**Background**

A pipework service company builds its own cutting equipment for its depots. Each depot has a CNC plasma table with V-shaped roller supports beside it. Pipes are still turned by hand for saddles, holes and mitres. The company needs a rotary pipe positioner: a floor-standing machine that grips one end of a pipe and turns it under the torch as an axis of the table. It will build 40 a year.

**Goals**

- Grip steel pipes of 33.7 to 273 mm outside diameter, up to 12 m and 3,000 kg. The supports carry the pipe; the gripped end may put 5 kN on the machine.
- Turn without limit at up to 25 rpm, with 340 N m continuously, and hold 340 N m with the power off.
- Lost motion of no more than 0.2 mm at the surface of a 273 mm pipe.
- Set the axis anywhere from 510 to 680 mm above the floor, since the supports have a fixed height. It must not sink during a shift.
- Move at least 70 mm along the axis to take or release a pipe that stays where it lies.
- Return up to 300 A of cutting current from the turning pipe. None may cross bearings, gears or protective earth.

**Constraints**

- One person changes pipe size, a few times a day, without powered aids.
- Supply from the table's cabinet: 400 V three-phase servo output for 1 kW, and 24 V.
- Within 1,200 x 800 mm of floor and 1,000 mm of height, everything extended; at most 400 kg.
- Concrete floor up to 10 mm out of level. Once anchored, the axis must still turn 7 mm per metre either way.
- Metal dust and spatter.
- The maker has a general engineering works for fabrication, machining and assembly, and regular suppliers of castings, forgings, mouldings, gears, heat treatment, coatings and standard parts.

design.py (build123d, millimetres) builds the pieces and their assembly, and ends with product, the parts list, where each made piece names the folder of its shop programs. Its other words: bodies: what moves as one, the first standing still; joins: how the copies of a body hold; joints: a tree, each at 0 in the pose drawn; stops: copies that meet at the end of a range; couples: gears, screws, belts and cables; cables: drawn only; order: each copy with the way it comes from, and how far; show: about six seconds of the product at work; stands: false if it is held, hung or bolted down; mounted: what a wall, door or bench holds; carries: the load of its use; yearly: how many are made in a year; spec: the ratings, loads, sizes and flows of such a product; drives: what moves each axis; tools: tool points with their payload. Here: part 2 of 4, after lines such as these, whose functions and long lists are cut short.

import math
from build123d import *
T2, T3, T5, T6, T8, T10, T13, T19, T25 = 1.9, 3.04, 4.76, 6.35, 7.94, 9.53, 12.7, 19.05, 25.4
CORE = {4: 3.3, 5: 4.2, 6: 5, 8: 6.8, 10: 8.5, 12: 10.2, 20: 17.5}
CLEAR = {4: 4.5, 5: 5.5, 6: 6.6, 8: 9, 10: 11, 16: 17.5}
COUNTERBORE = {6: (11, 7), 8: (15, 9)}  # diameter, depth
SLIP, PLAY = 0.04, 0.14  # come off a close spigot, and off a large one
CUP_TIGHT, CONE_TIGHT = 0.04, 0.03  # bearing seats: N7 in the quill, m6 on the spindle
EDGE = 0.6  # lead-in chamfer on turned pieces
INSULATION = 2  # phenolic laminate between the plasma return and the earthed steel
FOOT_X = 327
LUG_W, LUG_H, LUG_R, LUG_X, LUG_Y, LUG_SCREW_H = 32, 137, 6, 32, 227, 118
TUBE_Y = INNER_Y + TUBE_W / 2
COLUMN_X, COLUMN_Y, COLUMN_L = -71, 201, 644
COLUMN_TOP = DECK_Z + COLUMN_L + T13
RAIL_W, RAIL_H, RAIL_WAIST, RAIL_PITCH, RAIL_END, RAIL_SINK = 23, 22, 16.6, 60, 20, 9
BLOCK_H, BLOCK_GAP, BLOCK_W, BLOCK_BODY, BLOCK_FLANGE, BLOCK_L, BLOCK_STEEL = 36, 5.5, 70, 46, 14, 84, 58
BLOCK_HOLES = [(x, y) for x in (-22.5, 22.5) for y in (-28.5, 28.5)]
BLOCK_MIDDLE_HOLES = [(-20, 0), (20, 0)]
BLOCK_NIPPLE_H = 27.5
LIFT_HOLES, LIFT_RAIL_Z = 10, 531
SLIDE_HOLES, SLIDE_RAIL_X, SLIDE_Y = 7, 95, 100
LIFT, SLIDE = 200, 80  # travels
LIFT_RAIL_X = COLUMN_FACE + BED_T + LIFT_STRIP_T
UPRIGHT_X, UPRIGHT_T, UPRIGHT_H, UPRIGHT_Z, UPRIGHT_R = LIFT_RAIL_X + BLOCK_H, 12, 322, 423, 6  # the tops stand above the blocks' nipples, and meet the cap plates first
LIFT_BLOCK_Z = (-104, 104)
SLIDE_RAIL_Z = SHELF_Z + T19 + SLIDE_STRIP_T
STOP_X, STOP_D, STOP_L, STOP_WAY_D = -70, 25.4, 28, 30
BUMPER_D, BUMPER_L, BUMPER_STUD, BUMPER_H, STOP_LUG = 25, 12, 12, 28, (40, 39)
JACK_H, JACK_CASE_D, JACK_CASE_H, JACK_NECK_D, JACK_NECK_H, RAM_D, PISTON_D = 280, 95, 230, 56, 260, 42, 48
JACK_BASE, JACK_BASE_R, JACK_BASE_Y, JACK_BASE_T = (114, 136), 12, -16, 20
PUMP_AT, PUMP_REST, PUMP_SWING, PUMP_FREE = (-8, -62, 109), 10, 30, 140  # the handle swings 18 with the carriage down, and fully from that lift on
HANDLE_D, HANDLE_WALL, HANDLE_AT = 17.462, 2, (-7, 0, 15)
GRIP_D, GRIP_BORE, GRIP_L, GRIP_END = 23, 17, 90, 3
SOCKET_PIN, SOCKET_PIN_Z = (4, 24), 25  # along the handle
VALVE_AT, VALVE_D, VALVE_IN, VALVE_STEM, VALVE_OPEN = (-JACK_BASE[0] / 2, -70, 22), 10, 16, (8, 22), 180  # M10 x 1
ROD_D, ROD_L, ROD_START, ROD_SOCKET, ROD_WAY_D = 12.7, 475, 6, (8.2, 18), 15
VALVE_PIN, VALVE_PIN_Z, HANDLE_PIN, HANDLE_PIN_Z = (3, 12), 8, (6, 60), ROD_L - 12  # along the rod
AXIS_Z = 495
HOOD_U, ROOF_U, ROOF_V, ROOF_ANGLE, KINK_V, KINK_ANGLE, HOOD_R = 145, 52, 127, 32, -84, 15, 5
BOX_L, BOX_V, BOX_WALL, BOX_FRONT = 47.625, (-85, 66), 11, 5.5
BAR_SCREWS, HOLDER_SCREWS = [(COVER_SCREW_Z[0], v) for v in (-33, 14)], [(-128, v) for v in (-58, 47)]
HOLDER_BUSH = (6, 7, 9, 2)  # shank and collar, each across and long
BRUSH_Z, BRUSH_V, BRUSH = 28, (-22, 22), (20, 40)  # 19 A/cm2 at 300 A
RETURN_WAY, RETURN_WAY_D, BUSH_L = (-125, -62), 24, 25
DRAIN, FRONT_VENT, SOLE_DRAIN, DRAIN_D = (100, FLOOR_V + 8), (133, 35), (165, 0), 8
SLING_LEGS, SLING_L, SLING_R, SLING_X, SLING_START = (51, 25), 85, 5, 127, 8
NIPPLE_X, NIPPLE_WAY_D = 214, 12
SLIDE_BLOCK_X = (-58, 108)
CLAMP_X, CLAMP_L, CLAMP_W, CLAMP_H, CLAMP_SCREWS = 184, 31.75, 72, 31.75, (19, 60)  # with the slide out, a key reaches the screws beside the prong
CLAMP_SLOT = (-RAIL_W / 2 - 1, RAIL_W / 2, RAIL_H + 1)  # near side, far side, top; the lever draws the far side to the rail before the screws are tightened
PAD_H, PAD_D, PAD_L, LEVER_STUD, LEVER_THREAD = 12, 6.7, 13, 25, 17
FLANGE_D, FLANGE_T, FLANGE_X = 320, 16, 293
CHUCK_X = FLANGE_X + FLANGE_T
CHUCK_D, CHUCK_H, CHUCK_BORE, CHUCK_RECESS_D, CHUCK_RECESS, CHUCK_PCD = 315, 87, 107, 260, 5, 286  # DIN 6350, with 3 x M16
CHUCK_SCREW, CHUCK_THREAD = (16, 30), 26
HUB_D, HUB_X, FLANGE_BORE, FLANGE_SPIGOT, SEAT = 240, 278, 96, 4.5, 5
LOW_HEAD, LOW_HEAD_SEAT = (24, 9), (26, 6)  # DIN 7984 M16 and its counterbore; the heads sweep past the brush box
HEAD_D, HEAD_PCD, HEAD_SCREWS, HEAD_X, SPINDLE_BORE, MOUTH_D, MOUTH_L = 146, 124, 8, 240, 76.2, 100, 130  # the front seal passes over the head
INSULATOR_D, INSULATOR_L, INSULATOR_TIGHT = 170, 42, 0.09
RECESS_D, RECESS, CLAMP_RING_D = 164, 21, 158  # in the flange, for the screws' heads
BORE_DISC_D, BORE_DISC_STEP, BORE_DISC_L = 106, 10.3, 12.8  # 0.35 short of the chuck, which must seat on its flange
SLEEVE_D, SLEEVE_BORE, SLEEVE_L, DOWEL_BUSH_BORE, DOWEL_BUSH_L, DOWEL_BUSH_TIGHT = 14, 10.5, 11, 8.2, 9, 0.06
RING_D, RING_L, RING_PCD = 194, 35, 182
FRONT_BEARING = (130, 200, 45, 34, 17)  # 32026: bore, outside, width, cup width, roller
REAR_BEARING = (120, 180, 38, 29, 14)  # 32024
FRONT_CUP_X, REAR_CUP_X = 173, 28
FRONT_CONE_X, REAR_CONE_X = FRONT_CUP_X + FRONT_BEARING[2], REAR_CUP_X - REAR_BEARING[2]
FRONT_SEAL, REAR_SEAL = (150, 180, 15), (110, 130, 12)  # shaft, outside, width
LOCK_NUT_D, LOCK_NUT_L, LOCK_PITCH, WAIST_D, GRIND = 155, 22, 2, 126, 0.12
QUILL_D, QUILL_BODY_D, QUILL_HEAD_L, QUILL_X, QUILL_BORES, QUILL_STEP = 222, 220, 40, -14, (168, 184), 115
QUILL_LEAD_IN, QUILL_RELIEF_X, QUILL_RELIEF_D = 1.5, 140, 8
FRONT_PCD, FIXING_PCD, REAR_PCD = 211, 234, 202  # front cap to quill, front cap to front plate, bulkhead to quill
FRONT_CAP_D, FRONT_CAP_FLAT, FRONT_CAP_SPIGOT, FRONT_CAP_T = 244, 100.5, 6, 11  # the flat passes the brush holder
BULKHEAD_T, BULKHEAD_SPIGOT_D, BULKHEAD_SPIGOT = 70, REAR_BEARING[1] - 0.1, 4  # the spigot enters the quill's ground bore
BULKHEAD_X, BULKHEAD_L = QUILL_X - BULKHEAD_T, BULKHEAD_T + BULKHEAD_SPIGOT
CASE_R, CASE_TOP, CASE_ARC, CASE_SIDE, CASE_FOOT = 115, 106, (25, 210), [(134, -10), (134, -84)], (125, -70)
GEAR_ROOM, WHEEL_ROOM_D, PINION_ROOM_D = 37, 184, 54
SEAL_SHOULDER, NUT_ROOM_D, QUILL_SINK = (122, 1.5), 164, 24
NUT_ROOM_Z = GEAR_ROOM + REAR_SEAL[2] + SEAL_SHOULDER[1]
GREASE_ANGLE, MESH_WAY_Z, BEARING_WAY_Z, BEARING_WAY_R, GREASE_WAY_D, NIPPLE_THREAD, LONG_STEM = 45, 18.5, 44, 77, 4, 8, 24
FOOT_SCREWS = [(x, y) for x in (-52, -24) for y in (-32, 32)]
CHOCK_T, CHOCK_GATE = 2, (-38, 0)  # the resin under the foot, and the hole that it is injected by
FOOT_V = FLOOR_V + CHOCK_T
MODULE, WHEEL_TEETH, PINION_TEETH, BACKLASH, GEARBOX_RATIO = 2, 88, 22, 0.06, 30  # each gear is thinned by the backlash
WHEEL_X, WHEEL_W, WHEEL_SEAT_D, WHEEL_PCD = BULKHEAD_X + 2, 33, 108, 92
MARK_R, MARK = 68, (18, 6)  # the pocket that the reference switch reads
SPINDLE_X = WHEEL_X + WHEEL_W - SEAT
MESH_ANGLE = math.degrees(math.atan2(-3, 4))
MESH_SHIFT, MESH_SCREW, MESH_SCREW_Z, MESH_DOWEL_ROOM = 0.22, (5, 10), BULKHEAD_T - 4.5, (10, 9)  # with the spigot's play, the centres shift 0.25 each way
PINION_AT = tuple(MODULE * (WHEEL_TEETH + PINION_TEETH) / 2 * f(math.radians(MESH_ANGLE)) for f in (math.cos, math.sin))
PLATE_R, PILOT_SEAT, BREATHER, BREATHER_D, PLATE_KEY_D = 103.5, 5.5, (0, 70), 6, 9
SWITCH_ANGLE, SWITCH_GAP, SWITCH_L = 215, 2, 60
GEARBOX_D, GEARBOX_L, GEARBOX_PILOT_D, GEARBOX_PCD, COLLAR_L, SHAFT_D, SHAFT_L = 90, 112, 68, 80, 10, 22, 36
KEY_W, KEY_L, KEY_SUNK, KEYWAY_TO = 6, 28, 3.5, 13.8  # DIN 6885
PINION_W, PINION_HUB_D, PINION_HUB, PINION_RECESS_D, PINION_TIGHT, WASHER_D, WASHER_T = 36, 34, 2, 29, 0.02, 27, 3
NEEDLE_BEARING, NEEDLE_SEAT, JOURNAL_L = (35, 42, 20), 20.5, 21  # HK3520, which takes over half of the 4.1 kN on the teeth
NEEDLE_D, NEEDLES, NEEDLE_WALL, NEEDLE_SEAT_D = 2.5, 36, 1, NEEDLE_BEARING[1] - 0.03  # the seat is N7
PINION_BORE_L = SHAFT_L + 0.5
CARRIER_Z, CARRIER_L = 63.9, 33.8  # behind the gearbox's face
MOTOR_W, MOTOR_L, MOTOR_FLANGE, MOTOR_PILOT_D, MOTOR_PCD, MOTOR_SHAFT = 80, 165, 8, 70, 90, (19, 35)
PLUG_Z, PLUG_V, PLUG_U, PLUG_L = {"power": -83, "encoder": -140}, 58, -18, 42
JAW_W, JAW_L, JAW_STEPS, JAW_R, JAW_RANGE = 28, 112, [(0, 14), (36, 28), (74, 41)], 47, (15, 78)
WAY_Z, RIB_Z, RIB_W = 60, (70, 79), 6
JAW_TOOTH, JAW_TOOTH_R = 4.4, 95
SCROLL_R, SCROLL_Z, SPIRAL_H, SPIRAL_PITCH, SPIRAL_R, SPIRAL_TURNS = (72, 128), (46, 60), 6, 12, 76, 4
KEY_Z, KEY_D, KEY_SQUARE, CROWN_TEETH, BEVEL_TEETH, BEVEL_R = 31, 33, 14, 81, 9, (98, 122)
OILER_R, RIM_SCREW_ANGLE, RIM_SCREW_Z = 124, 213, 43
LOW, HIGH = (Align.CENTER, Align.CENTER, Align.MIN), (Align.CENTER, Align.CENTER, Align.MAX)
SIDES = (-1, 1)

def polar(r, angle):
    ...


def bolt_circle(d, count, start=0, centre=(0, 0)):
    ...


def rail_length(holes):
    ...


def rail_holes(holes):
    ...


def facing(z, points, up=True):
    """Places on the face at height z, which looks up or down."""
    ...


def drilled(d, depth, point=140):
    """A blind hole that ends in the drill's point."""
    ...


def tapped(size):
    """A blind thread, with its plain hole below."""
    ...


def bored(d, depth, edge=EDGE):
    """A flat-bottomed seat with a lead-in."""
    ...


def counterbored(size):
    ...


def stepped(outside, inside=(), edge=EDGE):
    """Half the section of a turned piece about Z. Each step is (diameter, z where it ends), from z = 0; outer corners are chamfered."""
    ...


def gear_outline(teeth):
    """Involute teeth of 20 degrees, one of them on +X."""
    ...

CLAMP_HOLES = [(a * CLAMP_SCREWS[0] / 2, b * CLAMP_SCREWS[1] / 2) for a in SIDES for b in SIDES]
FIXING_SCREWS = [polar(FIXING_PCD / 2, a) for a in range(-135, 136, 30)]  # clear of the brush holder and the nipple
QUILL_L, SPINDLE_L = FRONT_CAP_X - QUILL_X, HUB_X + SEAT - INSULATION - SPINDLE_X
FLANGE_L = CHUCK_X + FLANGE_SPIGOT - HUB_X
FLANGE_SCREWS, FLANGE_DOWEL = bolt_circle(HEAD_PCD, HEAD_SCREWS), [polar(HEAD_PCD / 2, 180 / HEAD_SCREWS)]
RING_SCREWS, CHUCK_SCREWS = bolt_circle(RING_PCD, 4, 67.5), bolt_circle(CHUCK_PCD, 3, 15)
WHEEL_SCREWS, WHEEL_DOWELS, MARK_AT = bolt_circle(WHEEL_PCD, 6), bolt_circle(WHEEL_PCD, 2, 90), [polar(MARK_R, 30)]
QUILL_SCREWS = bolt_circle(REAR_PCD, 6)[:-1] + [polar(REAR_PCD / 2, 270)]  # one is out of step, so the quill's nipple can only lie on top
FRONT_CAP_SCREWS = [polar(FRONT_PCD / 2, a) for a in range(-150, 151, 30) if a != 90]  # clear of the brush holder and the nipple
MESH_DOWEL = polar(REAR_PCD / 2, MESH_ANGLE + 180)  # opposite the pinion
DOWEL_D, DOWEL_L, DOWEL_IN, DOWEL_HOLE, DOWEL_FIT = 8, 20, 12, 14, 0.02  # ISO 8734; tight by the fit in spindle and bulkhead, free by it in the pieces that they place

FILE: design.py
def make_quill(stock=0.0):
    """The head is ground to suit the front plate's bore as measured. stock: what the lathe leaves a side on the ground seats."""
    front, rear, more = FRONT_CUP_X - QUILL_X, REAR_CUP_X - QUILL_X, 2 * stock
    with BuildPart() as quill:
        revolve(stepped([(QUILL_BODY_D, QUILL_L - QUILL_HEAD_L), (QUILL_D - SLIP + more, QUILL_L)],
                        [(REAR_BEARING[1] - CUP_TIGHT - more, rear), (QUILL_BORES[0], QUILL_STEP), (QUILL_BORES[1], front), (FRONT_BEARING[1] - CUP_TIGHT - more, QUILL_L)], edge=0.7), Axis.Z)
        with Locations(facing(QUILL_L, FRONT_CAP_SCREWS)):
            tapped(6)
        with Locations(facing(0, QUILL_SCREWS, up=False)):
            tapped(8)
        with Locations(facing(0, [MESH_DOWEL], up=False)):
            drilled(DOWEL_D - DOWEL_FIT, DOWEL_HOLE)
        with Locations(Location((0, QUILL_D / 2, NIPPLE_X - QUILL_X), (-90, 0, 0))):  # the front bearing's nipple
            Hole(6 / 2, 20)
        with Locations(Location((0, -QUILL_BODY_D / 2, QUILL_RELIEF_X - QUILL_X), (90, 0, 0))):  # grease that has passed either bearing leaves here
            Hole(QUILL_RELIEF_D / 2, 25)
    return quill.part


def make_front_cap():
    """The quill's flange: screwed to quill and front plate, it holds the 8.9 kN at the front bearing by friction, over the fitted head."""
    top = FRONT_CAP_SPIGOT + FRONT_CAP_T
    with BuildPart() as cap:  # the seal goes in from inside, so grease presses it against the lip
        revolve(stepped([(FRONT_BEARING[1] - PLAY, FRONT_CAP_SPIGOT), (FRONT_CAP_D, top)], [(FRONT_SEAL[1], FRONT_SEAL[2]), (FRONT_SEAL[1] - 10, top)]), Axis.Z)
        with Locations(FRONT_CAP_SCREWS + FIXING_SCREWS):
            Hole(CLEAR[6] / 2)
        with Locations((-FRONT_CAP_FLAT, 0)):
            Box(FRONT_CAP_D, FRONT_CAP_D, top, align=(Align.MAX, Align.CENTER, Align.MIN), mode=Mode.SUBTRACT)
    return cap.part


LOCK_THREAD = (REAR_CONE_X - LOCK_NUT_L - 1 - SPINDLE_X, REAR_CONE_X - 1 - SPINDLE_X)  # M120 x 2, from and to


def make_spindle(stock=0.0):
    """stock: what the lathe leaves a side on the ground seats."""
    z, more = lambda x: x - SPINDLE_X, 2 * stock
    with BuildPart() as spindle:
        revolve(stepped([(WHEEL_SEAT_D - SLIP + more, SEAT + 2), (REAR_SEAL[0] + more, LOCK_THREAD[0]), (REAR_BEARING[0], LOCK_THREAD[1]), (REAR_BEARING[0] - 3, LOCK_THREAD[1] + 4),
                         (REAR_BEARING[0] + CONE_TIGHT + more, z(REAR_CUP_X + 8)), (WAIST_D, z(FRONT_CUP_X - 4)), (FRONT_BEARING[0] + CONE_TIGHT + more, z(FRONT_CONE_X)),
                         (FRONT_SEAL[0] + more, z(HEAD_X)), (HEAD_D + INSULATOR_TIGHT + more, SPINDLE_L)],
                        [(SPINDLE_BORE, SPINDLE_L - MOUTH_L), (MOUTH_D, SPINDLE_L)], edge=1.2), Axis.Z)
        with Locations(facing(SPINDLE_L, FLANGE_SCREWS)):
            tapped(10)
        with Locations(facing(0, WHEEL_SCREWS, up=False)):
            tapped(8)
        with Locations(facing(SPINDLE_L, FLANGE_DOWEL) + facing(0, WHEEL_DOWELS, up=False)):
            drilled(DOWEL_D - DOWEL_FIT, DOWEL_HOLE)
    return spindle.part


def make_chuck_flange():
    """Live with the chuck: it touches neither the spindle nor the screws that hold it."""
    with BuildPart() as flange:
        revolve(stepped([(HUB_D, FLANGE_X - HUB_X), (FLANGE_D, CHUCK_X - HUB_X), (CHUCK_RECESS_D - SLIP, FLANGE_L)],
                        [(INSULATOR_D, SEAT), (FLANGE_BORE, FLANGE_L - RECESS), (RECESS_D, FLANGE_L)], edge=1), Axis.Z)
        with Locations(FLANGE_SCREWS + FLANGE_DOWEL):
            Hole(SLEEVE_D / 2)
        with Locations(facing(FLANGE_L, RING_SCREWS)):
            counterbored(6)
        with Locations(facing(FLANGE_X - HUB_X, CHUCK_SCREWS, up=False)):  # DIN 6350 chuck 315: 3 x M16 on 286
            CounterBoreHole(CLEAR[CHUCK_SCREW[0]] / 2, LOW_HEAD_SEAT[0] / 2, LOW_HEAD_SEAT[1])
    return flange.part


def make_flange_insulator():
    """A cup on the spindle's head, which centres flange and return ring, and keeps their current out of bearings and gears."""
    with BuildPart() as cup:  # it swells to a close fit when it is pressed on
        revolve(stepped([(INSULATOR_D - PLAY, INSULATOR_L)], [(HEAD_D, INSULATOR_L - INSULATION), (FLANGE_BORE, INSULATOR_L)]), Axis.Z)
        with Locations(FLANGE_SCREWS + FLANGE_DOWEL):
            Hole(CLEAR[10] / 2)
    return cup.part


def make_clamp_insulator():
    with BuildPart() as ring:
        with BuildSketch():
            Circle(RECESS_D / 2 - 0.5)
            Circle(FLANGE_BORE / 2, mode=Mode.SUBTRACT)
            with Locations(FLANGE_SCREWS):
                Circle(SLEEVE_D / 2, mode=Mode.SUBTRACT)
        extrude(amount=INSULATION)
    return ring.part


def make_clamp_ring():
    """Spreads the flange screws' 13 kN each, at 25 N m, so that the laminate bears under 15 MPa."""
    with BuildPart() as ring:
        with BuildSketch():
            Circle(CLAMP_RING_D / 2)
            Circle(MOUTH_D / 2, mode=Mode.SUBTRACT)
            with Locations(FLANGE_SCREWS):
                Circle(CLEAR[10] / 2, mode=Mode.SUBTRACT)
        extrude(amount=T6)
    return ring.part


def make_bore_disc():
    """Stops the live pipe before it can reach clamp ring or spindle. It stands on the clamp ring, and its rim lies between the screws' heads and the chuck."""
    with BuildPart() as disc:
        revolve(stepped([(BORE_DISC_D, BORE_DISC_STEP), (RECESS_D - 1, BORE_DISC_L)]), Axis.Z)
    return disc.part


def make_screw_sleeve():
    with BuildPart() as sleeve:
        revolve(stepped([(SLEEVE_D - PLAY, SLEEVE_L)], edge=0.3), Axis.Z)
        Hole(SLEEVE_BORE / 2)
    return sleeve.part


def make_dowel_bush():
    with BuildPart() as bush:
        revolve(stepped([(SLEEVE_D + DOWEL_BUSH_TIGHT, DOWEL_BUSH_L)], edge=0.3), Axis.Z)
        Hole(DOWEL_BUSH_BORE / 2)
    return bush.part


def make_return_ring():
    with BuildPart() as ring:  # the brushes take the plasma current off here
        revolve(stepped([(RING_D, RING_L)], [(INSULATOR_D + SLIP, RING_L)]), Axis.Z)
        with Locations(facing(RING_L, RING_SCREWS)):
            tapped(6)
    return ring.part


# ================================================================ gearing
GEARBOX_SCREWS, MOTOR_SCREWS = bolt_circle(GEARBOX_PCD, 4, 45), bolt_circle(MOTOR_PCD, 4, 45)
SWITCH_AT = polar(MARK_R, SWITCH_ANGLE)
PLATE_SCREWS, PLATE_DOWELS = [polar(PLATE_R, a) for a in (30, 135, 210, 285)] + [(122, -18)], [polar(PLATE_R, a) for a in (15, 255)]


def case_outline(bottom):
    """Bulkhead and gear plate: round the wheel, out round the gearbox, and down to a foot; a vise grips them by foot and flat top."""
    start, end = (polar(CASE_R, a) for a in CASE_ARC)
    with BuildSketch() as outline:
        with BuildLine():
            ThreePointArc(start, (0, CASE_R), end)
            Polyline(end, *[(u, bottom) for u in CASE_FOOT[::-1]], *CASE_SIDE[::-1], start)
        make_face()
        with Locations((0, CASE_TOP)):
            Rectangle(CASE_R, CASE_R, align=(Align.CENTER, Align.MIN), mode=Mode.SUBTRACT)
    return outline.sketch


def grease_way(z):
    """On the bulkhead's rim, with Z pointing outward."""
    return Rot(0, 0, GREASE_ANGLE) * Location((CASE_R, 0, z), (0, 90, 0))


def spigot_outline(more=0.0):
    """The bulkhead's spigot: it fits the quill across the line of the gears' centres, and is relieved along it."""
    with BuildSketch() as outline:
        for s, mode in zip(SIDES, (Mode.ADD, Mode.INTERSECT)):
            with Locations(polar(s * MESH_SHIFT, MESH_ANGLE)):
                Circle(BULKHEAD_SPIGOT_D / 2 + more, mode=mode)
    return outline.sketch


MESH_PORT = Rot(0, 0, MESH_ANGLE + 180) * Location((CASE_R, 0, MESH_SCREW_Z), (0, 90, 0))


def make_bulkhead():
    """Carries the quill's rear end and the pinion's journal, and shuts the gears in with their grease.

    It sets the mesh: a screw in its rim bears on a dowel in the quill and draws the pinion in, until 0.04 of backlash is left at the tightest tooth;
    then the quill screws clamp it.
    """
    with BuildPart() as case:
        extrude(case_outline(FOOT_V), BULKHEAD_T)
        extrude(spigot_outline(), BULKHEAD_L, dir=(0, 0, 1))
        chamfer(case.edges().group_by(Axis.Z)[-1], EDGE)
        with Locations((0, 0, BULKHEAD_L)):
            CounterBoreHole(SEAL_SHOULDER[0] / 2, NUT_ROOM_D / 2, BULKHEAD_L - NUT_ROOM_Z)
        for at, room, seat, depth in (((0, 0), WHEEL_ROOM_D, REAR_SEAL[1], REAR_SEAL[2]), (PINION_AT, PINION_ROOM_D, NEEDLE_SEAT_D, NEEDLE_SEAT)):
            with Locations(at):
                Hole(room / 2, GEAR_ROOM)
            with Locations(facing(GEAR_ROOM, [at], up=False)):
                bored(seat, depth)
        with Locations(facing(0, QUILL_SCREWS, up=False)):
            CounterBoreHole(CLEAR[8] / 2, COUNTERBORE[8][0] / 2, QUILL_SINK)
        with Locations(facing(0, PLATE_SCREWS, up=False)):
            tapped(8)
        with Locations(facing(0, PLATE_DOWELS, up=False)):
            drilled(DOWEL_D - DOWEL_FIT, DOWEL_HOLE)
        with Locations([Location((y, FOOT_V, x - BULKHEAD_X), (90, 0, 0)) for x, y in FOOT_SCREWS]):
            tapped(10)
        with Locations(facing(BULKHEAD_T, [MESH_DOWEL])):
            Hole(MESH_DOWEL_ROOM[0] / 2, MESH_DOWEL_ROOM[1])
        with Locations(MESH_PORT):
            Hole(MESH_SCREW[0] / 2, CASE_R - REAR_PCD / 2)
        for z, r in ((MESH_WAY_Z, WHEEL_ROOM_D / 2 - 1), (BEARING_WAY_Z, BEARING_WAY_R - 3)):  # onto the wheel's teeth, and behind the rear bearing
            with Locations(grease_way(z)):
                Hole(6 / 2, NIPPLE_THREAD)
                drilled(CORE[6], CASE_R - r, point=118)
        with Locations(facing(NUT_ROOM_Z, [polar(BEARING_WAY_R, GREASE_ANGLE)])):
            drilled(GREASE_WAY_D, NUT_ROOM_Z - BEARING_WAY_Z)
    return case.part


def make_bulkhead_chock():
    """In the coordinates of the sole. It is cast under the foot once the quill is screwed to the front plate, so the foot screws strain nothing."""
    with BuildPart() as chock:
        with Locations((BULKHEAD_X, CASE_FOOT[1], T13)):
            Box(BULKHEAD_T, CASE_FOOT[0] - CASE_FOOT[1], CHOCK_T, align=Align.MIN)
        with Locations(CHOCK_GATE):
            Cylinder(DRAIN_D / 2, T13, align=LOW)
        with Locations(FOOT_SCREWS):
            Hole(CLEAR[10] / 2)
    return chock.part


def make_gear_wheel(stock=0.0, blank=False):
    """stock: what is left a side in the ground seat; blank: before hobbing."""
    # only the teeth are hardened, by induction, so the disc stays true; both gears are held by pins in their teeth while their seats are ground
    with BuildPart() as wheel:
        revolve(stepped([(MODULE * (WHEEL_TEETH + 2), WHEEL_W)], [(0, WHEEL_W - SEAT), (WHEEL_SEAT_D - 2 * stock, WHEEL_W)]), Axis.Z)
        if not blank:
            extrude(gear_outline(WHEEL_TEETH), WHEEL_W, dir=(0, 0, 1), mode=Mode.INTERSECT)
        with Locations(facing(0, WHEEL_SCREWS, up=False)):
            counterbored(8)
        with Locations(WHEEL_DOWELS):
            Hole((DOWEL_D + DOWEL_FIT) / 2)
        with Locations(MARK_AT):
            Hole(MARK[0] / 2, MARK[1])
    return wheel.part


def make_pinion(stock=0.0, blank=False):
    """Borne at both ends: tight on the gearbox's shaft, and by its journal in the needle bearing."""
    # a gear maker would grind the flanks after hardening; they stay as hobbed
    teeth = PINION_HUB + PINION_W
    top = teeth + JOURNAL_L
    with BuildPart() as pinion:
        revolve(stepped([(PINION_HUB_D, PINION_HUB), (MODULE * (PINION_TEETH + 2), teeth), (NEEDLE_BEARING[0] + 2 * stock, top)],
                        [(SHAFT_D - PINION_TIGHT - 2 * stock, PINION_BORE_L), (PINION_RECESS_D, top)]), Axis.Z)
        if not blank:
            extrude(gear_outline(PINION_TEETH), top, dir=(0, 0, 1), mode=Mode.INTERSECT)
            Box(KEYWAY_TO, KEY_W, PINION_BORE_L, align=(Align.MIN, Align.CENTER, Align.MIN), mode=Mode.SUBTRACT)
    return pinion.part


def make_pinion_washer():
    with BuildPart() as washer:
        revolve(stepped([(WASHER_D, WASHER_T)], edge=0.3), Axis.Z)
        Hole(CLEAR[8] / 2)
    return washer.part


def make_gear_plate():
    """The gear case's lid. Two dowels hold the gearbox in line with the needle bearing; a key reaches the quill screws through it when the mesh is set."""
    with BuildPart() as plate:
        extrude(case_outline(FOOT_V), T13)
        with Locations(PINION_AT):
            Hole(PINION_ROOM_D / 2)
            with Locations(facing(0, [(0, 0)], up=False)):
                bored(GEARBOX_PILOT_D, PILOT_SEAT)
            with Locations(facing(T13, GEARBOX_SCREWS)):
                counterbored(6)
        for d, places in ((CLEAR[8], PLATE_SCREWS), (DOWEL_D + DOWEL_FIT, PLATE_DOWELS), (BREATHER_D, [BREATHER]), (PLATE_KEY_D, QUILL_SCREWS)):
            with Locations(places):
                Hole(d / 2)
        with Locations(SWITCH_AT):  # M12 x 1
            Hole(12 / 2)
    return plate.part


# ================================================================ slide clamp and stop; the clamp's z = 0 is the rail's underside
def make_clamp_body():
    with BuildPart() as clamp:
        with Locations((0, 0, BLOCK_H)):
            Box(CLAMP_L, CLAMP_W, CLAMP_H, align=HIGH)
        with Locations((0, CLAMP_SLOT[0], 0)):  # the far leg bears on the rail
            Box(CLAMP_L, CLAMP_SLOT[1] - CLAMP_SLOT[0], CLAMP_SLOT[2], align=(Align.CENTER, Align.MIN, Align.MIN), mode=Mode.SUBTRACT)
        with Locations(CLAMP_HOLES):
            Hole(CLEAR[5] / 2)
        with Locations(Location((0, -CLAMP_W / 2, PAD_H), (90, 0, 0))):
            Hole(8 / 2, LEVER_THREAD)
            Hole(CORE[8] / 2, CLAMP_W / 2)
    return clamp.part


def make_clamp_pad():
    with BuildPart() as pad:
        revolve(stepped([(PAD_D, PAD_L)], edge=0.3), Axis.Z)
    return pad.part


def make_stop_sleeve():
    with BuildPart() as sleeve:
        revolve(stepped([(STOP_D, STOP_L)]), Axis.Z)
        Hole(CLEAR[10] / 2)
    return sleeve.part


# ================================================================ bought: fasteners
def make_cap_screw(d, length, low=False):
    sizes = {4: (7, 4, 3), 5: (8.5, 5, 4), 6: (10, 6, 5), 8: (13, 8, 6), 10: (16, 10, 8)}  # ISO 4762
    head, high, key = (*LOW_HEAD, 12) if low else sizes[d]  # DIN 7984 M16
    with BuildPart() as screw:
        Cylinder(head / 2, high, align=LOW)
        Cylinder(d / 2, length, align=HIGH)
        chamfer(screw.edges().group_by(Axis.Z)[-1], d / 10)
        chamfer(screw.edges().group_by(Axis.Z)[0], 0.5)
        with BuildSketch(Plane.XY.offset(high)):
            RegularPolygon(key / 2, 6, major_radius=False)
        extrude(amount=-0.55 * high, mode=Mode.SUBTRACT)
    return screw.part


def make_button_screw(d, length):
    head, high, key = {4: (7.6, 2.2, 2.5), 5: (9.5, 2.75, 3), 8: (14, 4.4, 5)}[d]  # ISO 7380
    with BuildPart() as screw:
        with BuildSketch(Plane.XZ):
            with BuildLine():
                Polyline((0.65 * key, high), (0, high), (0, -length), (d / 2 - 0.5, -length), (d / 2, 0.5 - length), (d / 2, 0), (head / 2, 0), (head / 2, 0.15 * high))
                RadiusArc((head / 2, 0.15 * high), (0.65 * key, high), -0.6 * head)
            make_face()
        revolve(axis=Axis.Z)
        with BuildSketch(Plane.XY.offset(high)):
            RegularPolygon(key / 2, 6, major_radius=False)
        extrude(amount=-0.6 * high, mode=Mode.SUBTRACT)
    return screw.part


def make_set_screw(d, length):
    with BuildPart() as screw:  # ISO 4026
        Cylinder(d / 2, length, align=HIGH)
        chamfer(screw.edges().group_by(Axis.Z)[0], 0.6)
        with BuildSketch():
            RegularPolygon(d / 4, 6, major_radius=False)
        extrude(amount=-0.78 * d, mode=Mode.SUBTRACT)
    return screw.part


def hexagon(flats, height):
    with BuildPart() as head:
        revolve(stepped([(1.16 * flats, height)], edge=0.08 * flats), Axis.Z)
        with BuildSketch():
            RegularPolygon(flats / 2, 6, major_radius=False)
        extrude(amount=height, mode=Mode.INTERSECT)
    return head.part


def make_hex_bolt(d, length):
    with BuildPart() as bolt:
        add(hexagon(*{8: (13, 5.3), 10: (16, 6.4)}[d]))  # ISO 4017
        Cylinder(d / 2, length, align=HIGH)
        chamfer(bolt.edges().group_by(Axis.Z)[0], 0.6)
    return bolt.part


def make_nut(d, flats, height):
    with BuildPart() as nut:
        add(hexagon(flats, height))
        Hole(d / 2)
    return nut.part


def make_washer(bore, outside, thickness):
    with BuildPart() as washer:
        Cylinder(outside / 2, thickness, align=LOW)
        Hole(bore / 2)
    return washer.part


def make_dowel():
    lead = 1.6
    with BuildPart() as pin:
        with Locations((0, 0, lead)):
            Cylinder(DOWEL_D / 2, DOWEL_L - lead, align=LOW)
        fillet(pin.edges().sort_by(Axis.Z)[-1], 0.08 * DOWEL_D)
        Cone(DOWEL_D / 2 - lead * math.tan(math.radians(15)), DOWEL_D / 2, lead, align=LOW)
    return pin.part


def make_bumper():
    with BuildPart() as bumper:  # bonded to a steel stud
        revolve(stepped([(BUMPER_D, BUMPER_L)], edge=1), Axis.Z)
        Cylinder(8 / 2, BUMPER_STUD, align=HIGH)
    return bumper.part


def make_key():
    with BuildPart() as key:
        with BuildSketch():
            SlotOverall(KEY_L, KEY_W)
        extrude(amount=KEY_W)
    return key.part


def make_spring_pin(d, length):
    with BuildPart() as pin:  # ISO 8752, as fitted
        Cylinder(d / 2, length)
        chamfer(pin.edges().filter_by(GeomType.CIRCLE), 0.1 * d)
        Hole(0.3 * d)
        Box(0.12 * d, d, length, align=(Align.CENTER, Align.MAX, Align.CENTER), mode=Mode.SUBTRACT)
    return pin.part


def nipple_head(neck):
    """The cone of DIN 71412, on a neck that long."""
    with BuildPart() as head:
        with BuildSketch(Plane.XZ):
            Polygon((0, 0), (3, 0), *[(r, neck + z) for r, z in ((3, 0), (2.45, 1.4), (2.45, 2.8), (3.25, 3.8), (3.25, 4.9), (1.6, 7.5), (0, 7.5))], align=None)
        revolve(axis=Axis.Z)
        with Locations((0, 0, neck + 7.5)):
            Cylinder(1, 1, mode=Mode.SUBTRACT)
            with Locations((0, 0, -0.9)):
                Sphere(0.9)  # the ball that closes it
    return head.part


NIPPLE_STUD = 5.5


def make_grease_nipple(stem=0.0):
    with BuildPart() as nipple:  # DIN 71412 A, M6; stem: the plain shank of an extended one
        Cylinder(6 / 2, NIPPLE_STUD, align=HIGH)
        chamfer(nipple.edges().group_by(Axis.Z)[0], 0.6)
        if stem:
            Cylinder(4, stem, align=LOW)
        with BuildSketch(Plane.XY.offset(stem)):
            RegularPolygon(7 / 2, 6, major_radius=False, rotation=30)
        extrude(amount=3)
        with Locations((0, 0, stem)):
            add(nipple_head(3))
        with Locations((0, 0, -NIPPLE_STUD)):
            Cylinder(1.25, NIPPLE_STUD + stem + 3, align=LOW, mode=Mode.SUBTRACT)
    return nipple.part

def make_angled_nipple():
    with BuildPart() as nipple:  # M6; its head points along X, far enough for the gun's coupler to stay beside the rail
        Cylinder(6 / 2, NIPPLE_STUD, align=HIGH)
        chamfer(nipple.edges().group_by(Axis.Z)[0], 0.6)
        Box(9, 9, 12.5, align=LOW)
        with Locations(Location((0, 0, 8), (0, 90, 0))):
            add(nipple_head(RAIL_W / 2))
        with Locations((0, 0, -NIPPLE_STUD)):
            Cylinder(1.25, NIPPLE_STUD + 8, align=LOW, mode=Mode.SUBTRACT)
    return nipple.part


def make_lock_nut():
    with BuildPart() as nut:  # locks by three pins in its thread
        revolve(stepped([(LOCK_NUT_D, LOCK_NUT_L)], edge=2), Axis.Z)
        Hole(REAR_BEARING[0] / 2)
        with PolarLocations(LOCK_NUT_D / 2, 4):
            Box(10, 12, LOCK_NUT_L, align=LOW, mode=Mode.SUBTRACT)
    return nut.part


# ================================================================ bought: guides, bearings, seals
def rail_bar(length, play=0.0):
    w, n, h = RAIL_W / 2 + play, RAIL_WAIST / 2 + play, RAIL_H
    with BuildPart() as bar:
        with BuildSketch(Plane.YZ):
            Polygon((0, -play), (w, -play), (w, 5), (n, 8), (n, 16), (w, 18), (w, h - 1 + play), (w - 1, h + play), (0, h + play), align=None)
            mirror(about=Plane.YZ)
        extrude(amount=length / 2, both=True)
    return bar.part


def make_rail(holes):
    with BuildPart() as rail:
        add(rail_bar(rail_length(holes)))
        with Locations(facing(RAIL_H, rail_holes(holes))):
            CounterBoreHole(7 / 2, 11 / 2, RAIL_SINK)
    return rail.part


BLOCK_PORT = Location((BLOCK_L / 2, 0, BLOCK_NIPPLE_H), (0, 90, 0))


def runner_block():
    with BuildPart() as block:
        with Locations((0, 0, BLOCK_H)):
            Box(BLOCK_STEEL, BLOCK_BODY, BLOCK_H - BLOCK_GAP, align=HIGH)
            Box(BLOCK_STEEL, BLOCK_W, BLOCK_FLANGE, align=HIGH)
        chamfer(block.edges().filter_by(Axis.X).group_by(Axis.Z)[-1], 0.7)
        with Locations((0, 0, BLOCK_GAP)):  # end caps with wipers
            Box(BLOCK_L, BLOCK_BODY - 1, BLOCK_H - BLOCK_GAP - 1.5, align=LOW)
        add(rail_bar(BLOCK_L, 0.1), mode=Mode.SUBTRACT)
        with Locations(BLOCK_PORT):
            Hole(6 / 2, NIPPLE_THREAD)
    return block.part


def make_lift_block():
    with BuildPart() as block:
        add(runner_block())
        with Locations(facing(BLOCK_H, BLOCK_HOLES)):
            Hole(8 / 2, BLOCK_FLANGE)
        with Locations(facing(BLOCK_H, BLOCK_MIDDLE_HOLES)):
            Hole(8 / 2, 11)
    return block.part


def make_slide_block():
    with BuildPart() as block:  # screwed from below
        add(runner_block())
        with Locations(BLOCK_HOLES):
            Hole(7 / 2)
    return block.part


def raceway(bearing):
    """The cup's half angle, and the height at which the bearing's cones meet."""
    bore, outside, _, _, roller = bearing
    angle = math.radians(16)
    return angle, -((bore + outside) / 4 + 0.2 * roller) / math.tan(angle)


def make_bearing_cup(bearing):
    _, outside, _, width, _ = bearing
    angle, apex = raceway(bearing)
    with BuildPart() as cup:
        Cylinder(outside / 2, width, align=LOW)
        fillet(cup.edges().filter_by(GeomType.CIRCLE).sort_by(Axis.Z)[0], 2)
        Cone(0.04 - apex * math.tan(angle), 0.04 + (width - apex) * math.tan(angle), width, align=LOW, mode=Mode.SUBTRACT)
    return cup.part


def make_bearing_cone(bearing):
    bore, _, width, _, roller = bearing
    angle, apex = raceway(bearing)
    middle, long, count = (0.44 * width - apex) / math.cos(angle), 0.62 * width, 27
    half = math.atan(roller / 2 / middle)
    race = lambda z: (z - apex) * math.tan(angle - 2 * half) + 0.3
    low, high = 0.08 * width, 0.84 * width
    with BuildPart() as cone:
        with BuildSketch(Plane.XZ):
            Polygon((bore / 2, 0), (race(low) + 1.5, 0), (race(low) + 1.5, low), (race(low), low), (race(high), high), (race(high) + 0.3 * roller, high),
                    (race(high) + 0.3 * roller, width), (bore / 2 + 2, width), (bore / 2, width - 2), align=None)
        revolve(axis=Axis.Z)
        with Locations([Rot(0, 0, 360 * k / count) * Pos(0, 0, apex) * Rot(0, math.degrees(angle - half), 0) * Pos(0, 0, middle - 2) for k in range(count)]):
            Cone((middle - 2 - long / 2) * math.tan(half), (middle - 2 + long / 2) * math.tan(half), long)
    return cone.part


def make_needle_cup():
    bore, outside, width = NEEDLE_BEARING
    with BuildPart() as cup:
        Cylinder(outside / 2, width)
        fillet(cup.edges().filter_by(GeomType.CIRCLE), 0.8 * NEEDLE_WALL)
        Cylinder(outside / 2 - NEEDLE_WALL, width - 2 * NEEDLE_WALL, mode=Mode.SUBTRACT)
        Hole(bore / 2 + 0.2 * NEEDLE_D)  # the lips keep the cage in
    return cup.part


def make_needles():
    middle, room = (NEEDLE_BEARING[0] + NEEDLE_D) / 2, NEEDLE_BEARING[2] - 2 * NEEDLE_WALL
    with BuildPart() as needles:
        Cylinder(middle + 0.25 * NEEDLE_D, room - 0.2)  # the cage
        Hole(middle - 0.2 * NEEDLE_D)
        with PolarLocations(middle, NEEDLES):
            Cylinder(NEEDLE_D / 2 - 0.01, room - 1.6)
    return needles.part


def make_shaft_seal(seal):
    r, h, w = seal[0] / 2, (seal[1] - seal[0]) / 2, seal[2]
    case = [(0.93, 0), (1, 0.1), (1, 0.9), (0.93, 1), (0.76, 1), (0.72, 0.95), (0.72, 0.28)]
    lip = [(0.3, 0.28), (0.25, 0.42), (0.3, 0.56), (0.36, 0.8), (0.3, 0.95), (0.23, 0.95), (0, 0.72), (0.2, 0.28), (0, 0.1), (0, 0.04), (0.22, 0)]
    with BuildPart() as ring:
        with BuildSketch(Plane.XZ):
            Polygon(*[(r + a * h, b * w) for a, b in case], *[(r + a * w, b * w) for a, b in lip], align=None)
        revolve(axis=Axis.Z)
    return ring.part


def make_clamp_lever():
    hub, seat, top, length, tip = 18.5, 6, 26, 63, 39
    with BuildPart() as lever:
        for x, z, w, h in [(0, 0.7 * top, 11.5, 9), (0.3 * length, 0.86 * top, 10, 8), (0.65 * length, tip - 8, 12, 8), (length, tip - 4, 12.5, 7.5)]:
            with BuildSketch(Plane.YZ.offset(x)):
                with Locations((0, z)):
                    Ellipse(w / 2, h / 2)
        loft()
        fillet(lever.edges().group_by(Axis.X)[-1], 1.8)
        revolve(stepped([(13, seat), (hub, top)], [(0, top - 2), (9, top)], edge=1.2), Axis.Z)
        Cylinder(8 / 2, LEVER_STUD, align=HIGH)
    return lever.part


# ================================================================ bought: bottle jack
PISTON_Z, PISTON_H = 14, 16
VALVE_PORT = Location(VALVE_AT, (0, -90, 0))


def make_jack_body():
    x, y, z = PUMP_AT
    with BuildPart() as body:
        with BuildSketch():
            with Locations((0, JACK_BASE_Y)):
                RectangleRounded(*JACK_BASE, JACK_BASE_R)
        extrude(amount=JACK_BASE_T)
        Cylinder(JACK_CASE_D / 2, JACK_CASE_H, align=LOW)
        fillet(body.edges().group_by(Axis.Z)[-1], 14)
        Cylinder(JACK_NECK_D / 2, JACK_NECK_H, align=LOW)
        with Locations((0, 0, PISTON_Z)):  # the piston meets the gland at full stroke
            Cylinder(PISTON_D / 2 + 0.1, PISTON_H + LIFT, align=LOW, mode=Mode.SUBTRACT)
            Cylinder(RAM_D / 2 + 0.1, JACK_H, align=LOW, mode=Mode.SUBTRACT)
        with Locations((x - 30, y, 0)):  # pump barrel and plunger
            Cylinder(11, z - 36, align=LOW)
            Cylinder(4, z - 14.97, align=LOW)
        with Locations((x, y, 0)):  # link that the handle's socket turns on
            Box(10, 9, z - 6, align=LOW)
        with Locations(Location((x, y, z - 12), (90, 0, 0))):
            Hole(3.1, 6)
        with Locations(VALVE_PORT):
            Cylinder(9, VALVE_IN + 6, align=HIGH)
            Hole(VALVE_D / 2, VALVE_IN)
    return body.part


def make_jack_valve():
    stem_d, stem = VALVE_STEM
    with BuildPart() as valve:  # the release screw; its nose is on the seat
        revolve(stepped([(7, 3), (VALVE_D, VALVE_IN + 2), (stem_d, VALVE_IN + stem)], edge=0.5).moved(Pos(0, 0, -VALVE_IN)), Axis.Z)
        with Locations(Location((0, 0, ROD_START + VALVE_PIN_Z), (0, 90, 0))):
            Hole(VALVE_PIN[0] / 2, stem_d)
    return valve.part


def make_jack_ram():
    with BuildPart() as ram:
        top = JACK_H - PISTON_Z
        revolve(stepped([(PISTON_D, PISTON_H), (RAM_D, top - 18), (PISTON_D, top)], edge=1), Axis.Z)
    return ram.part


def make_jack_socket():
    with BuildPart() as socket:  # turns about Y at the origin, and points to -X
        with Locations([(-16, s * 6.5, 1) for s in SIDES]):
            Box(46, 3, 14)
        Cylinder(3, 20, rotation=(90, 0, 0))
        with Locations(Location(HANDLE_AT, (0, -90, 0))):
            with Locations((0, 0, 3)):
                Cylinder(SOCKET_PIN[1] / 2, 52, align=LOW)
                Hole(HANDLE_D / 2 + 0.15, 60)
            with Locations(Location((0, 0, SOCKET_PIN_Z), (90, 0, 0))):
                Hole(SOCKET_PIN[0] / 2, SOCKET_PIN[1])
    return socket.part


def make_handle_grip():
    with BuildPart() as grip:  # the handle ends at the origin
        with Locations((0, 0, GRIP_END)):
            Cylinder(GRIP_D / 2, GRIP_L, align=HIGH)
        fillet(grip.edges().sort_by(Axis.Z)[-1], GRIP_END)
        Cylinder(GRIP_BORE / 2, GRIP_L, align=HIGH, mode=Mode.SUBTRACT)
    return grip.part


# ================================================================ bought: three-jaw chuck
SPIRAL_TOP = SCROLL_Z[1] + SPIRAL_H
JAW_Z = SPIRAL_TOP + 0.3
JAW_ANGLES, KEY_ANGLES = (0, 120, 240), (180, 300, 60)
COVER_T = 8


def radial(angle, r, z):
    """A place in the chuck whose Z points outward."""
    return Rot(0, 0, angle) * Pos(r, 0, z) * Rot(0, 90, 0)


def make_chuck_body():
    with BuildPart() as body:
        revolve(stepped([(CHUCK_D, CHUCK_H)], [(CHUCK_RECESS_D, CHUCK_RECESS), (CHUCK_BORE, CHUCK_H)], edge=1.5), Axis.Z)
        with BuildSketch():  # the scroll's room
            Circle(SCROLL_R[1])
            Circle(SCROLL_R[0], mode=Mode.SUBTRACT)
        extrude(amount=JAW_Z, mode=Mode.SUBTRACT)
        for angle in JAW_ANGLES:
            with BuildSketch(Plane.YZ.rotated((0, 0, angle))):
                with Locations((0, WAY_Z)):
                    Rectangle(JAW_W + 0.1, CHUCK_H, align=(Align.CENTER, Align.MIN))
                with Locations([(s * JAW_W / 2, sum(RIB_Z) / 2) for s in SIDES]):
                    Rectangle(2 * RIB_W, RIB_Z[1] - RIB_Z[0], mode=Mode.SUBTRACT)
            extrude(amount=CHUCK_D, mode=Mode.SUBTRACT)
        with Locations([radial(a, SCROLL_R[1] - 4, KEY_Z) for a in KEY_ANGLES]):
            Cylinder(KEY_D / 2 + 0.05, 40, align=LOW, mode=Mode.SUBTRACT)
        with Locations([radial(a, SCROLL_R[0], KEY_Z) for a in KEY_ANGLES]):
            Hole(6.05, 13)
        with Locations(facing(0, CHUCK_SCREWS, up=False)):
            Hole(CHUCK_SCREW[0] / 2, CHUCK_THREAD)
        with Locations(radial(RIM_SCREW_ANGLE, CHUCK_D / 2, RIM_SCREW_Z)):  # plugged grease way
            CounterBoreHole(2, 5.5, 2, 5)
        with Locations((-OILER_R, 0, CHUCK_H)):  # ball oiler
            CounterBoreHole(3, 12, 1, 4)
    return body.part


def make_chuck_cover():
    with BuildPart() as cover:
        revolve(stepped([(2 * SCROLL_R[1], COVER_T)], [(2 * SCROLL_R[0], COVER_T)]), Axis.Z)
    return cover.part


def bevel_tooth(r, root, tip, wide, narrow):
    """A tooth's section across X at r, in modules about the pitch cone."""
    m = 2 * r / CROWN_TEETH
    return Face(Wire.make_polygon([(r, y * m / 2, (BEVEL_TEETH / 2 + z) * m) for y, z in ((-wide, root), (wide, root), (narrow, tip), (-narrow, tip))]))


def make_scroll():
    count = 24 * SPIRAL_TURNS
    flank = lambda side: [polar(SPIRAL_R + SPIRAL_PITCH * (k / 24 + side / 4), 15 * k) for k in range(count + 1)]
    with BuildPart() as tooth:
        loft([bevel_tooth(r, 2.8, -0.7, 2.6, 0.45) for r in BEVEL_R])
    with BuildPart() as scroll:
        with BuildSketch(Plane.XY.offset(SCROLL_Z[0])):
            Circle(SCROLL_R[1] - 0.3)
            Circle(SCROLL_R[0] + 0.03, mode=Mode.SUBTRACT)
        extrude(amount=SCROLL_Z[1] - SCROLL_Z[0])
        with BuildSketch(Plane.XY.offset(SCROLL_Z[1])):
            with BuildLine():
                inner, outer = Spline(*flank(-1)), Spline(*flank(1))
                Line(inner @ 0, outer @ 0)
                Line(inner @ 1, outer @ 1)
            make_face()
        extrude(amount=SPIRAL_H, dir=(0, 0, 1))
        with Locations((0, 0, KEY_Z)), PolarLocations(0, CROWN_TEETH):
            add(tooth.part)
    return scroll.part


def make_chuck_pinion():
    """Along X, from the chuck's axis."""
    root = lambda r: (BEVEL_TEETH / 2 - 1.1) * 2 * r / CROWN_TEETH
    rim = CHUCK_D / 2 - 2
    with BuildPart() as tooth:
        loft([bevel_tooth(r, -1.4, 0.6, 1.1, 0.7) for r in BEVEL_R])
    with BuildPart() as pinion:
        with BuildSketch():
            Polygon((SCROLL_R[0] - 12, 0), (rim - 2, 0), (rim - 2, KEY_D / 2 - 4), (rim, KEY_D / 2 - 3), (rim, KEY_D / 2), (SCROLL_R[1] + 0.5, KEY_D / 2), (SCROLL_R[1] + 0.5, root(BEVEL_R[1])),
                    (BEVEL_R[1], root(BEVEL_R[1])), (BEVEL_R[0], root(BEVEL_R[0])), (BEVEL_R[0] - 3, 6), (SCROLL_R[0] - 12, 6), align=None)
        revolve(axis=Axis.X)
        with Locations([Rot(360 * k / BEVEL_TEETH, 0, 0) for k in range(BEVEL_TEETH)]):
            add(tooth.part)
        with Locations((rim, 0, 0)):
            Box(36, KEY_SQUARE, KEY_SQUARE, rotation=(45, 0, 0), mode=Mode.SUBTRACT)
    return pinion.part


def make_jaw(number):
    """Along X from its tip; the teeth of each jaw lie a third of a pitch further out than those of the last."""
    first = (SPIRAL_R + SPIRAL_PITCH * (0.5 + number / 3) - JAW_R) % SPIRAL_PITCH + SPIRAL_PITCH
    ends = [x for x, _ in JAW_STEPS[1:]] + [JAW_L]
    with BuildSketch() as tooth:  # curved like the middle of the spiral
        with Locations((-JAW_TOOTH_R, 0)):
            Circle(JAW_TOOTH_R + JAW_TOOTH / 2)
            Circle(JAW_TOOTH_R - JAW_TOOTH / 2, mode=Mode.SUBTRACT)
        Rectangle(SPIRAL_PITCH, JAW_W, mode=Mode.INTERSECT)
    with BuildPart() as jaw:
        with BuildSketch(Plane.XZ):
            for (x, high), end in zip(JAW_STEPS, ends):
                with Locations((x, JAW_Z)):
                    Rectangle(end - x, CHUCK_H + high - JAW_Z, align=Align.MIN)
        extrude(amount=JAW_W / 2, both=True)
        chamfer(jaw.edges().filter_by(Axis.Z).group_by(Axis.X)[0], 11)
        for x, _ in JAW_STEPS[1:]:
            with Locations([(x, s * 4, CHUCK_H + JAW_STEPS[-1][1]) for s in SIDES]):  # serrations
                Box(1.2, 1.2, 2 * (JAW_STEPS[-1][1] - [h for a, h in JAW_STEPS if a < x][-1]), rotation=(0, 0, 45), mode=Mode.SUBTRACT)
        with Locations([(JAW_L / 2, s * JAW_W / 2, sum(RIB_Z) / 2) for s in SIDES]):
            Box(JAW_L, 2 * RIB_W + 0.4, RIB_Z[1] - RIB_Z[0] + 0.1, mode=Mode.SUBTRACT)
        with BuildSketch(Plane.XY.offset(JAW_Z)):
            with Locations([(first + k * SPIRAL_PITCH, 0) for k in range(8)]):
                add(tooth.sketch)
        extrude(amount=0.2 - SPIRAL_H)
    return jaw.part


# ================================================================ bought: gearbox and servo motor; z = 0 is the mounting face
def motor_square():
    face = Face.make_rect(MOTOR_W, MOTOR_W)
    return face.chamfer_2d(4, 4, face.vertices())


HUB_SCREW = Rot(0, 0, -90) * Location((15, -4, 17), (90, 0, 0))  # draws the slit hub onto the motor's shaft; the key comes from the open side of the tail


def make_gearbox_case():
    with BuildPart() as case:
        Cylinder(GEARBOX_PILOT_D / 2 - 0.01, 5, align=LOW)
        chamfer(case.edges().group_by(Axis.Z)[-1], EDGE)
        Cylinder(GEARBOX_D / 2, GEARBOX_L - 24, align=HIGH)
        extrude(motor_square().moved(Pos(0, 0, -GEARBOX_L)), 24)
        revolve(stepped([(MOTOR_PILOT_D, 4), (44, 48), (68, GEARBOX_L - 30), (35.1, GEARBOX_L + 5)], edge=0.1).moved(Pos(0, 0, -GEARBOX_L)), Axis.Z, mode=Mode.SUBTRACT)
        with Locations(GEARBOX_SCREWS + facing(-GEARBOX_L, MOTOR_SCREWS)):
            Hole(6 / 2, 14)
        with Locations(Pos(0, 0, -GEARBOX_L) * HUB_SCREW):  # the key goes in here
            Cylinder(5, MOTOR_W, align=LOW, mode=Mode.SUBTRACT)
    return case.part


def make_gearbox_output():
    top = CARRIER_Z + COLLAR_L + SHAFT_L
    with BuildPart() as shaft:  # planet carrier and shaft
        revolve(stepped([(66, CARRIER_L), (35, CARRIER_Z + COLLAR_L), (SHAFT_D, top)], [(14.2, 21), (0, top)]).moved(Pos(0, 0, -CARRIER_Z)), Axis.Z)
        with Locations(Location((SHAFT_D / 2 - KEY_SUNK, 0, COLLAR_L + SHAFT_L / 2), (0, 90, 0))):
            add(make_key(), mode=Mode.SUBTRACT)
        with Locations((0, 0, COLLAR_L + SHAFT_L)):
            Hole(8 / 2, 19)
    return shaft.part


def make_gearbox_input():
    with BuildPart() as hub:  # clamping hub and sun shaft, from the motor's face
        revolve(stepped([(43.9, 38), (14, 62)], [(MOTOR_SHAFT[0], MOTOR_SHAFT[1] - 5), (0, 62)]).moved(Pos(0, 0, 6)), Axis.Z)
        Box(1.5, GEARBOX_D / 2, MOTOR_SHAFT[1] - 3, align=(Align.CENTER, Align.MAX, Align.MIN), mode=Mode.SUBTRACT)
        with Locations(HUB_SCREW):
            Cylinder(4.5, MOTOR_W, align=LOW, mode=Mode.SUBTRACT)
            Hole(CLEAR[5] / 2, 4)
            Hole(5 / 2, 22)
    return hub.part


STATOR_Z, BRAKE_Z, ENCODER_Z, MOTOR_BORE, MOTOR_WALL = (-95, -20), (-130, -104), (-156, -138), 70, 12


def make_motor_case():
    with BuildPart() as case:
        extrude(motor_square(), -MOTOR_L)
        with Locations(facing(-MOTOR_FLANGE, bolt_circle(MOTOR_PCD + 10, 4, 45))):  # room for the screws
            Cylinder(11.5, MOTOR_L, align=HIGH, mode=Mode.SUBTRACT)
        Cylinder(MOTOR_PILOT_D / 2 - 0.01, 3, align=LOW)
        chamfer(case.edges().group_by(Axis.Z)[-1], EDGE)
        with Locations(MOTOR_SCREWS):
            Hole(CLEAR[6] / 2)
        with Locations((0, 0, -MOTOR_WALL)):
            Cylinder(MOTOR_BORE / 2, MOTOR_L - MOTOR_WALL - 5, align=HIGH, mode=Mode.SUBTRACT)
        Hole(MOTOR_SHAFT[0] / 2 + 0.03, MOTOR_WALL + 1)
        for z in PLUG_Z.values():  # angled sockets
            with Locations(Location((0, MOTOR_W / 2, z), (-90, 0, 0))):
                Box(26, 26, 4, align=LOW)
                Cylinder(10, PLUG_V - MOTOR_W / 2 + 11, align=LOW)
            with Locations(Location((0, PLUG_V, z), (0, -90, 0))):
                Cylinder(8.5, 10 - PLUG_U, align=LOW)
    return case.part


def make_motor_rotor():
    with BuildPart() as rotor:
        z = lambda v: v - ENCODER_Z[0]
        revolve(stepped([(10, z(BRAKE_Z[0])), (MOTOR_SHAFT[0], z(BRAKE_Z[1] + 0.1)), (25, z(STATOR_Z[0])), (39, z(STATOR_Z[1])), (25, z(-MOTOR_WALL - 0.1)),
                         (MOTOR_SHAFT[0], z(MOTOR_SHAFT[1]))]).moved(Pos(0, 0, ENCODER_Z[0])), Axis.Z)
    return rotor.part


def make_motor_ring(span, bore):
    """Stator, brake or encoder, in the motor's bore."""
    with BuildPart() as ring:
        with BuildSketch(Plane.XY.offset(span[0])):
            Circle(MOTOR_BORE / 2)
            Circle(bore / 2, mode=Mode.SUBTRACT)
        extrude(amount=span[1] - span[0])
    return ring.part


# ================================================================ bought: electrics
def make_motor_plug():
    with BuildPart() as plug:  # keyed, M17
        revolve(stepped([(22, 16), (19, PLUG_L)], [(17, 10), (0, PLUG_L - 8), (12, PLUG_L)]), Axis.Z)
    return plug.part


def make_switch():
    with BuildPart() as switch:  # the sensing face is z = 0
        revolve(stepped([(12, SWITCH_L)]), Axis.Z)
    return switch.part


def make_switch_plug():
    with BuildPart() as plug:
        revolve(stepped([(15, 12), (13, 36)], [(12, 8), (0, 30), (6, 36)]), Axis.Z)
    return plug.part


def make_gland(thread):
    flats, high, cable = {16: (20, 21, 9), 20: (24, 24, 13), 25: (29, 26, 17)}[thread]
    with BuildPart() as gland:
        add(hexagon(flats, 5.5))
        with Locations((0, 0, 6.5)):
            add(hexagon(flats, 0.35 * high))
        Cylinder(0.45 * flats, high, align=LOW)
        fillet(gland.edges().group_by(Axis.Z)[-1], 3)
        Cylinder(thread / 2, 7, align=HIGH)
        Hole(cable / 2 + 0.2)
    return gland.part


BARREL_D, BARREL_Z, PALM, PALM_Z, TERMINAL_Z = 16, (-16, 8), (4, 17), (6, 32), 24  # the return lead's lug; z from the front plate


def make_cable_bush():
    with BuildPart() as bush:  # its collar lies under z = 0
        revolve(stepped([(RETURN_WAY_D + 4, 2), (RETURN_WAY_D, BUSH_L + 2)], [(BARREL_D + 0.2, BUSH_L + 2)]).moved(Pos(0, 0, -2)), Axis.Z)
    return bush.part


def make_holder_bush():
    shank, long, collar, high = HOLDER_BUSH
    with BuildPart() as bush:  # its shank lies under z = 0
        revolve(stepped([(shank - 0.1, long), (collar, long + high)], edge=0.2).moved(Pos(0, 0, -long)), Axis.Z)
        Hole(4.2 / 2)
    return bush.part


SOCKET_BACK = 34


def make_socket(thread):
    with BuildPart() as socket:  # screwed into the wall at z = 0, with its sealed back toward -Z
        add(hexagon(thread + 3, 5))
        Cylinder(thread / 2 - 0.5, 22, align=LOW)
        Cylinder(thread / 2, 9, align=HIGH)
        Cylinder(thread / 2 - 1.5, SOCKET_BACK, align=HIGH)
        with Locations((0, 0, 22)):
            Hole(thread / 2 - 2, 12)
        with Locations((thread / 2 - 2, 0, 16)):  # key
            Box(2, 2, 12)
        with Locations((0, 0, -SOCKET_BACK)):
            Hole(thread / 2 - 5, 8)
    return socket.part


LUG_END, LUG_TUBE = 24, 7.5


def make_earth_lug():
    with BuildPart() as lug:
        with BuildSketch():
            Circle(6.5)
            Rectangle(15, LUG_TUBE, align=(Align.MIN, Align.CENTER))
            Circle(8.4 / 2, mode=Mode.SUBTRACT)
        extrude(amount=2)
        with BuildSketch(Plane.YZ.offset(LUG_END)):
            with Locations((0, LUG_TUBE / 2 + 0.2)):
                Circle(LUG_TUBE / 2)
        extrude(amount=-12)
    return lug.part


def make_return_lug():
    with BuildPart() as lug:  # crimped on; it passes the front plate's hole, and the bush follows it
        with Locations((0, 0, BARREL_Z[0])):
            Cylinder(BARREL_D / 2, BARREL_Z[1] - BARREL_Z[0], align=LOW)
            Hole(11.5 / 2, 20)
        with Locations((-BARREL_D / 2, 0, PALM_Z[0])):
            Box(*PALM, PALM_Z[1] - PALM_Z[0], align=(Align.MIN, Align.CENTER, Align.MIN))
        with Locations(Location((0, 0, TERMINAL_Z), (0, 90, 0))):
            Hole(8.4 / 2)
    return lug.part


HOLDER_U, HOLDER_V, HOLDER_Z, SPRING_L = (-138, -RING_D / 2 - 5), 45, (16, BOX_L - BOX_FRONT - INSULATION), 10
TERMINAL_T, TERMINAL_U = 10.5, RETURN_WAY[0] - BARREL_D / 2 + PALM[0]
TERMINAL = Location((TERMINAL_U, RETURN_WAY[1], TERMINAL_Z), (0, -90, 0))


def make_brush_holder():
    """In the coordinates of the brush box. It is live, and stands on its insulator with air all round; with the cover off, its terminal and the brushes face the hand."""
    (back, nose), (low, high) = HOLDER_U, HOLDER_Z
    (ear_u, ear_low), (_, ear_high) = HOLDER_SCREWS
    with BuildPart() as holder:
        with Locations((back, -HOLDER_V, low)):
            Box(nose - back, 2 * HOLDER_V, high - low, align=Align.MIN)
        with Locations((ear_u, (ear_low + ear_high) / 2, high)):  # ears
            Box(9, ear_high - ear_low + 9, 8, align=HIGH)
        with Locations((TERMINAL_U, -HOLDER_V, low)):  # terminal
            Box(TERMINAL_T, 25, high - low, align=(Align.MIN, Align.MAX, Align.MIN))
        with Locations([(back, v, BRUSH_Z) for v in BRUSH_V]):
            Box(nose - back, BRUSH[1], BRUSH[0], align=(Align.MIN, Align.CENTER, Align.CENTER), mode=Mode.SUBTRACT)
        with Locations(facing(high, HOLDER_SCREWS)):
            Hole(4 / 2, 8)
        with Locations(TERMINAL):
            Hole(8 / 2, TERMINAL_T)
    return holder.part


def make_brush():
    with BuildPart() as brush:
        with BuildSketch():
            with Locations((HOLDER_U[0] + SPRING_L, BRUSH_V[1])):
                Rectangle(RING_D / 2, BRUSH[1], align=(Align.MIN, Align.CENTER))
            Circle(RING_D / 2, mode=Mode.SUBTRACT)
        extrude(amount=BRUSH[0] / 2, both=True)
    return brush.part


def make_brush_spring():
    with BuildPart() as spring:
        with Locations((HOLDER_U[0], BRUSH_V[1])):
            Box(SPRING_L, BRUSH[1], BRUSH[0], align=(Align.MIN, Align.CENTER, Align.CENTER))
    return spring.part


# ================================================================ places
def across(x, y=0.0, z=0.0):
    """A piece's X lies across the machine and its Z along +x."""
    return Location(Plane((x, y, z), x_dir=(0, 1, 0), z_dir=(1, 0, 0)))


def on_axis(x, angle=0.0, at=(0, 0)):
    return across(x, at[0], AXIS_Z + at[1]) * Rot(0, 0, angle)


def lengthwise(side, y, thickness, x=0.0, z=0.0):
    """A plate that stands along the machine, its inner face y from the middle."""
    return Location(Plane.XZ) * Pos(x, z, y if side < 0 else -y - thickness)


def upward(x, y, z):
    """A piece's X points up and its Z along +x."""
    return Location(Plane((x, y, z), x_dir=(0, 0, 1), z_dir=(1, 0, 0)))


def on_roof(side):
    high, low = SLING_LEGS
    taper = math.degrees(math.atan2((high - low) / math.sqrt(2), SLING_L))
    foot = Pos(SLING_X, 0, AXIS_Z + ROOF_V) * Rot(0, 0, 90 * side) * Pos(ROOF_U, 0, 0) * Rot(0, ROOF_ANGLE, 0) * Pos(SLING_START, 0, 0)
    return foot * Rot(0, taper, 0) * Pos(0, 0, (high + T5) / math.sqrt(2)) * Rot(-135, 0, 0)


def each(frame, points, z, up=True):
    return [frame * place for place in facing(z, points, up)]


FLIP = Rot(180, 0, 0)
FEET = [(x, s * TUBE_Y) for s in SIDES for x in (-FOOT_X, FOOT_X)]
FLOOR_LUGS = [Pos(FOOT_X, 0, T13) * Rot(0, 0, a) * Pos(-LUG_X, -LUG_Y, 0) * Rot(90, 0, 0) for a in (0, 180)]
LIFT_RAILS = [upward(LIFT_RAIL_X, s * COLUMN_Y, LIFT_RAIL_Z) for s in SIDES]
UPRIGHTS = [upward(UPRIGHT_X, s * COLUMN_Y, UPRIGHT_Z) for s in SIDES]
LIFT_BLOCKS = [(s, place * Pos(z, 0, -BLOCK_H)) for s, place in zip(SIDES, UPRIGHTS) for z in LIFT_BLOCK_Z]
REAR_BLOCKS, FRONT_BLOCKS = ([Pos(x, s * SLIDE_Y, SLIDE_RAIL_Z) * Rot(0, 0, a) for s in SIDES] for x, a in zip(SLIDE_BLOCK_X, (180, 0)))
# these point outward; a gun reaches them with the carriage 30 up and the slide out
ANGLED_NIPPLES = [place * BLOCK_PORT * Rot(0, 0, -90 * s) for s, place in LIFT_BLOCKS] + [place * BLOCK_PORT * Rot(0, 0, 90 * s) for s, place in zip(SIDES, FRONT_BLOCKS)]
SLIDE_RAILS = [Pos(SLIDE_RAIL_X, s * SLIDE_Y, SLIDE_RAIL_Z) for s in SIDES]
CAPS = [Pos(COLUMN_X, s * COLUMN_Y, COLUMN_TOP) for s in SIDES]
